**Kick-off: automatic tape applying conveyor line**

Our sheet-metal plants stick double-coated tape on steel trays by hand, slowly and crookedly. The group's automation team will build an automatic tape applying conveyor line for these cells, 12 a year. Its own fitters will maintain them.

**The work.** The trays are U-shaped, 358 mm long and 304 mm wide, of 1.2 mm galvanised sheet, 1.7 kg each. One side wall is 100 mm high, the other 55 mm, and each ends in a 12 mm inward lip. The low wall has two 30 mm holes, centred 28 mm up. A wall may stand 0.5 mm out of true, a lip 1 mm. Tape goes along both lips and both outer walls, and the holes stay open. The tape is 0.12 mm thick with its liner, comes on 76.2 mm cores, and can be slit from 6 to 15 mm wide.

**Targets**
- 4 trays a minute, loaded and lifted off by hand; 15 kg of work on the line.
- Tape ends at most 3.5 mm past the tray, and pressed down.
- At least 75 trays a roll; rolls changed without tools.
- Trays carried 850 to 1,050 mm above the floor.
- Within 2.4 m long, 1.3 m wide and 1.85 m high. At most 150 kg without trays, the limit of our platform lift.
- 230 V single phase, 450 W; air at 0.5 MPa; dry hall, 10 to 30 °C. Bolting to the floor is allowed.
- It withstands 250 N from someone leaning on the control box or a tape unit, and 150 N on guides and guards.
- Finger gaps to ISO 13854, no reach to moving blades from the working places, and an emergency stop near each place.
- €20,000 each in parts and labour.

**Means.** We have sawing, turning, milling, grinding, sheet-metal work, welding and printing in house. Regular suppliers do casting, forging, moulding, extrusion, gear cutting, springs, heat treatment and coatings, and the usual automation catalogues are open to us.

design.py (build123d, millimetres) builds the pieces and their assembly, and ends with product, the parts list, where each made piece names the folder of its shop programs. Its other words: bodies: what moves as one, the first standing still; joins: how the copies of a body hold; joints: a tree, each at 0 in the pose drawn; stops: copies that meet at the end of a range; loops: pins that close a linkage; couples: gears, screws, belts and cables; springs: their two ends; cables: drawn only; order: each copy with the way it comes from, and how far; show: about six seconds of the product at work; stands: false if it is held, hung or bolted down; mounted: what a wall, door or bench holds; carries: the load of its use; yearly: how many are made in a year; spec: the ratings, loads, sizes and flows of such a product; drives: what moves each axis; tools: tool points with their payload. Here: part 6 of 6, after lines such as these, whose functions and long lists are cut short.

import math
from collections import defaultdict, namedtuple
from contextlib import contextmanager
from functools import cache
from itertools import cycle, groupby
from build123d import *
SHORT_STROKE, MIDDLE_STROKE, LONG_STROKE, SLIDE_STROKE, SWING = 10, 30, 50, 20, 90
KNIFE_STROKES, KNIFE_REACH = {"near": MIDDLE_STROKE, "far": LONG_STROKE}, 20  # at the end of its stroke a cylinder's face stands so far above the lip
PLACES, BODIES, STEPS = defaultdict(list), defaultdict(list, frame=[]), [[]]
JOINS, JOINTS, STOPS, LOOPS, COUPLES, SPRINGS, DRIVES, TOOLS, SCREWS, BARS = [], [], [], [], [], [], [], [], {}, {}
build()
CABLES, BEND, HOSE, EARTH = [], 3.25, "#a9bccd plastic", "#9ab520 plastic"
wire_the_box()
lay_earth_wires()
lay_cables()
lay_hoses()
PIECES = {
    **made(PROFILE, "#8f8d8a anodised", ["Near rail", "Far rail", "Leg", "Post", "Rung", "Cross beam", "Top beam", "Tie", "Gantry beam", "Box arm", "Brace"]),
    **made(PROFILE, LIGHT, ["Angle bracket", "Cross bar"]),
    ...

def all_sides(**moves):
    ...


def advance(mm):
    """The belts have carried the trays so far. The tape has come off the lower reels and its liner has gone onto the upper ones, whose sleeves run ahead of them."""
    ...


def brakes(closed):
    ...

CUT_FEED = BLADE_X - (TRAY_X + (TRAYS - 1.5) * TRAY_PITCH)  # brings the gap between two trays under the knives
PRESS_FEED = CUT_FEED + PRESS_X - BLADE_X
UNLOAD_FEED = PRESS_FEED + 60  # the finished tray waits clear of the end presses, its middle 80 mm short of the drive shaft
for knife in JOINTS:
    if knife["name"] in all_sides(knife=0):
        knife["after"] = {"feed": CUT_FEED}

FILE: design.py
product = {
    "name": "Automatic tape applying conveyor line",
    "yearly": 12,
    "pieces": PIECES,
    "bodies": BODIES,
    "joins": JOINS,
    "joints": JOINTS,
    "stops": STOPS,
    "loops": LOOPS,
    "couples": COUPLES,
    "springs": SPRINGS,
    "drives": DRIVES,
    "cables": CABLES,
    "order": STEPS[0],
    "tools": TOOLS,
    "stands": False,  # it is bolted to the floor through the tails of its feet
    "mounted": [f"{piece}-{k}" for piece in ("Levelling foot", "Floor anchor") for k in range(1, len(PLACES[piece]) + 1)],
    "carries": [{"on": ["Wear strip-1", "Wear strip-2"], "newtons": 150}],
    "show": [
        {"move": advance(CUT_FEED), "seconds": 0.9},
        {"move": {**brakes(True), **all_sides(outer_slide=SLIDE_STROKE)}, "seconds": 0.4},
        {"move": all_sides(suction_swing=SWING), "seconds": 0.4},
        {"move": {f"{side} knife": stroke for side, stroke in KNIFE_STROKES.items()}, "seconds": 0.4},
        {"move": all_sides(knife=0), "seconds": 0.4},
        {"move": all_sides(suction_swing=0), "seconds": 0.4},
        {"move": {**brakes(False), **all_sides(outer_slide=0)}, "seconds": 0.4},
        {"move": advance(PRESS_FEED), "seconds": 0.7},
        {"move": all_sides(inner_slide=SLIDE_STROKE, end_press=SHORT_STROKE, outer_slide=SLIDE_STROKE, end_wiper=SHORT_STROKE), "seconds": 0.5},
        {"move": all_sides(inner_slide=0, end_press=0, outer_slide=0, end_wiper=0), "seconds": 0.4},
        {"move": advance(UNLOAD_FEED), "seconds": 0.9},
    ],
    "spec": {
        "grams": 125000,
        "volts": 230,
        "watts": 450,
        "loads": [{"joint": "conveyor", "newton_metres": 8}, {"on": "Side guide-1", "newtons": 150, "way": [0, -1, 0]},
                  {"on": "Main blade-1", "newtons": 78, "way": [0, 0, 1]}, {"on": "Box shell-1", "newtons": 250, "way": [0, 1, 0]},
                  {"on": "Flat head plate-1", "newtons": 250, "way": [0, 0, -1]}, {"on": "Chain guard-1", "newtons": 150, "way": [0, -1, 0]}],
    },
}
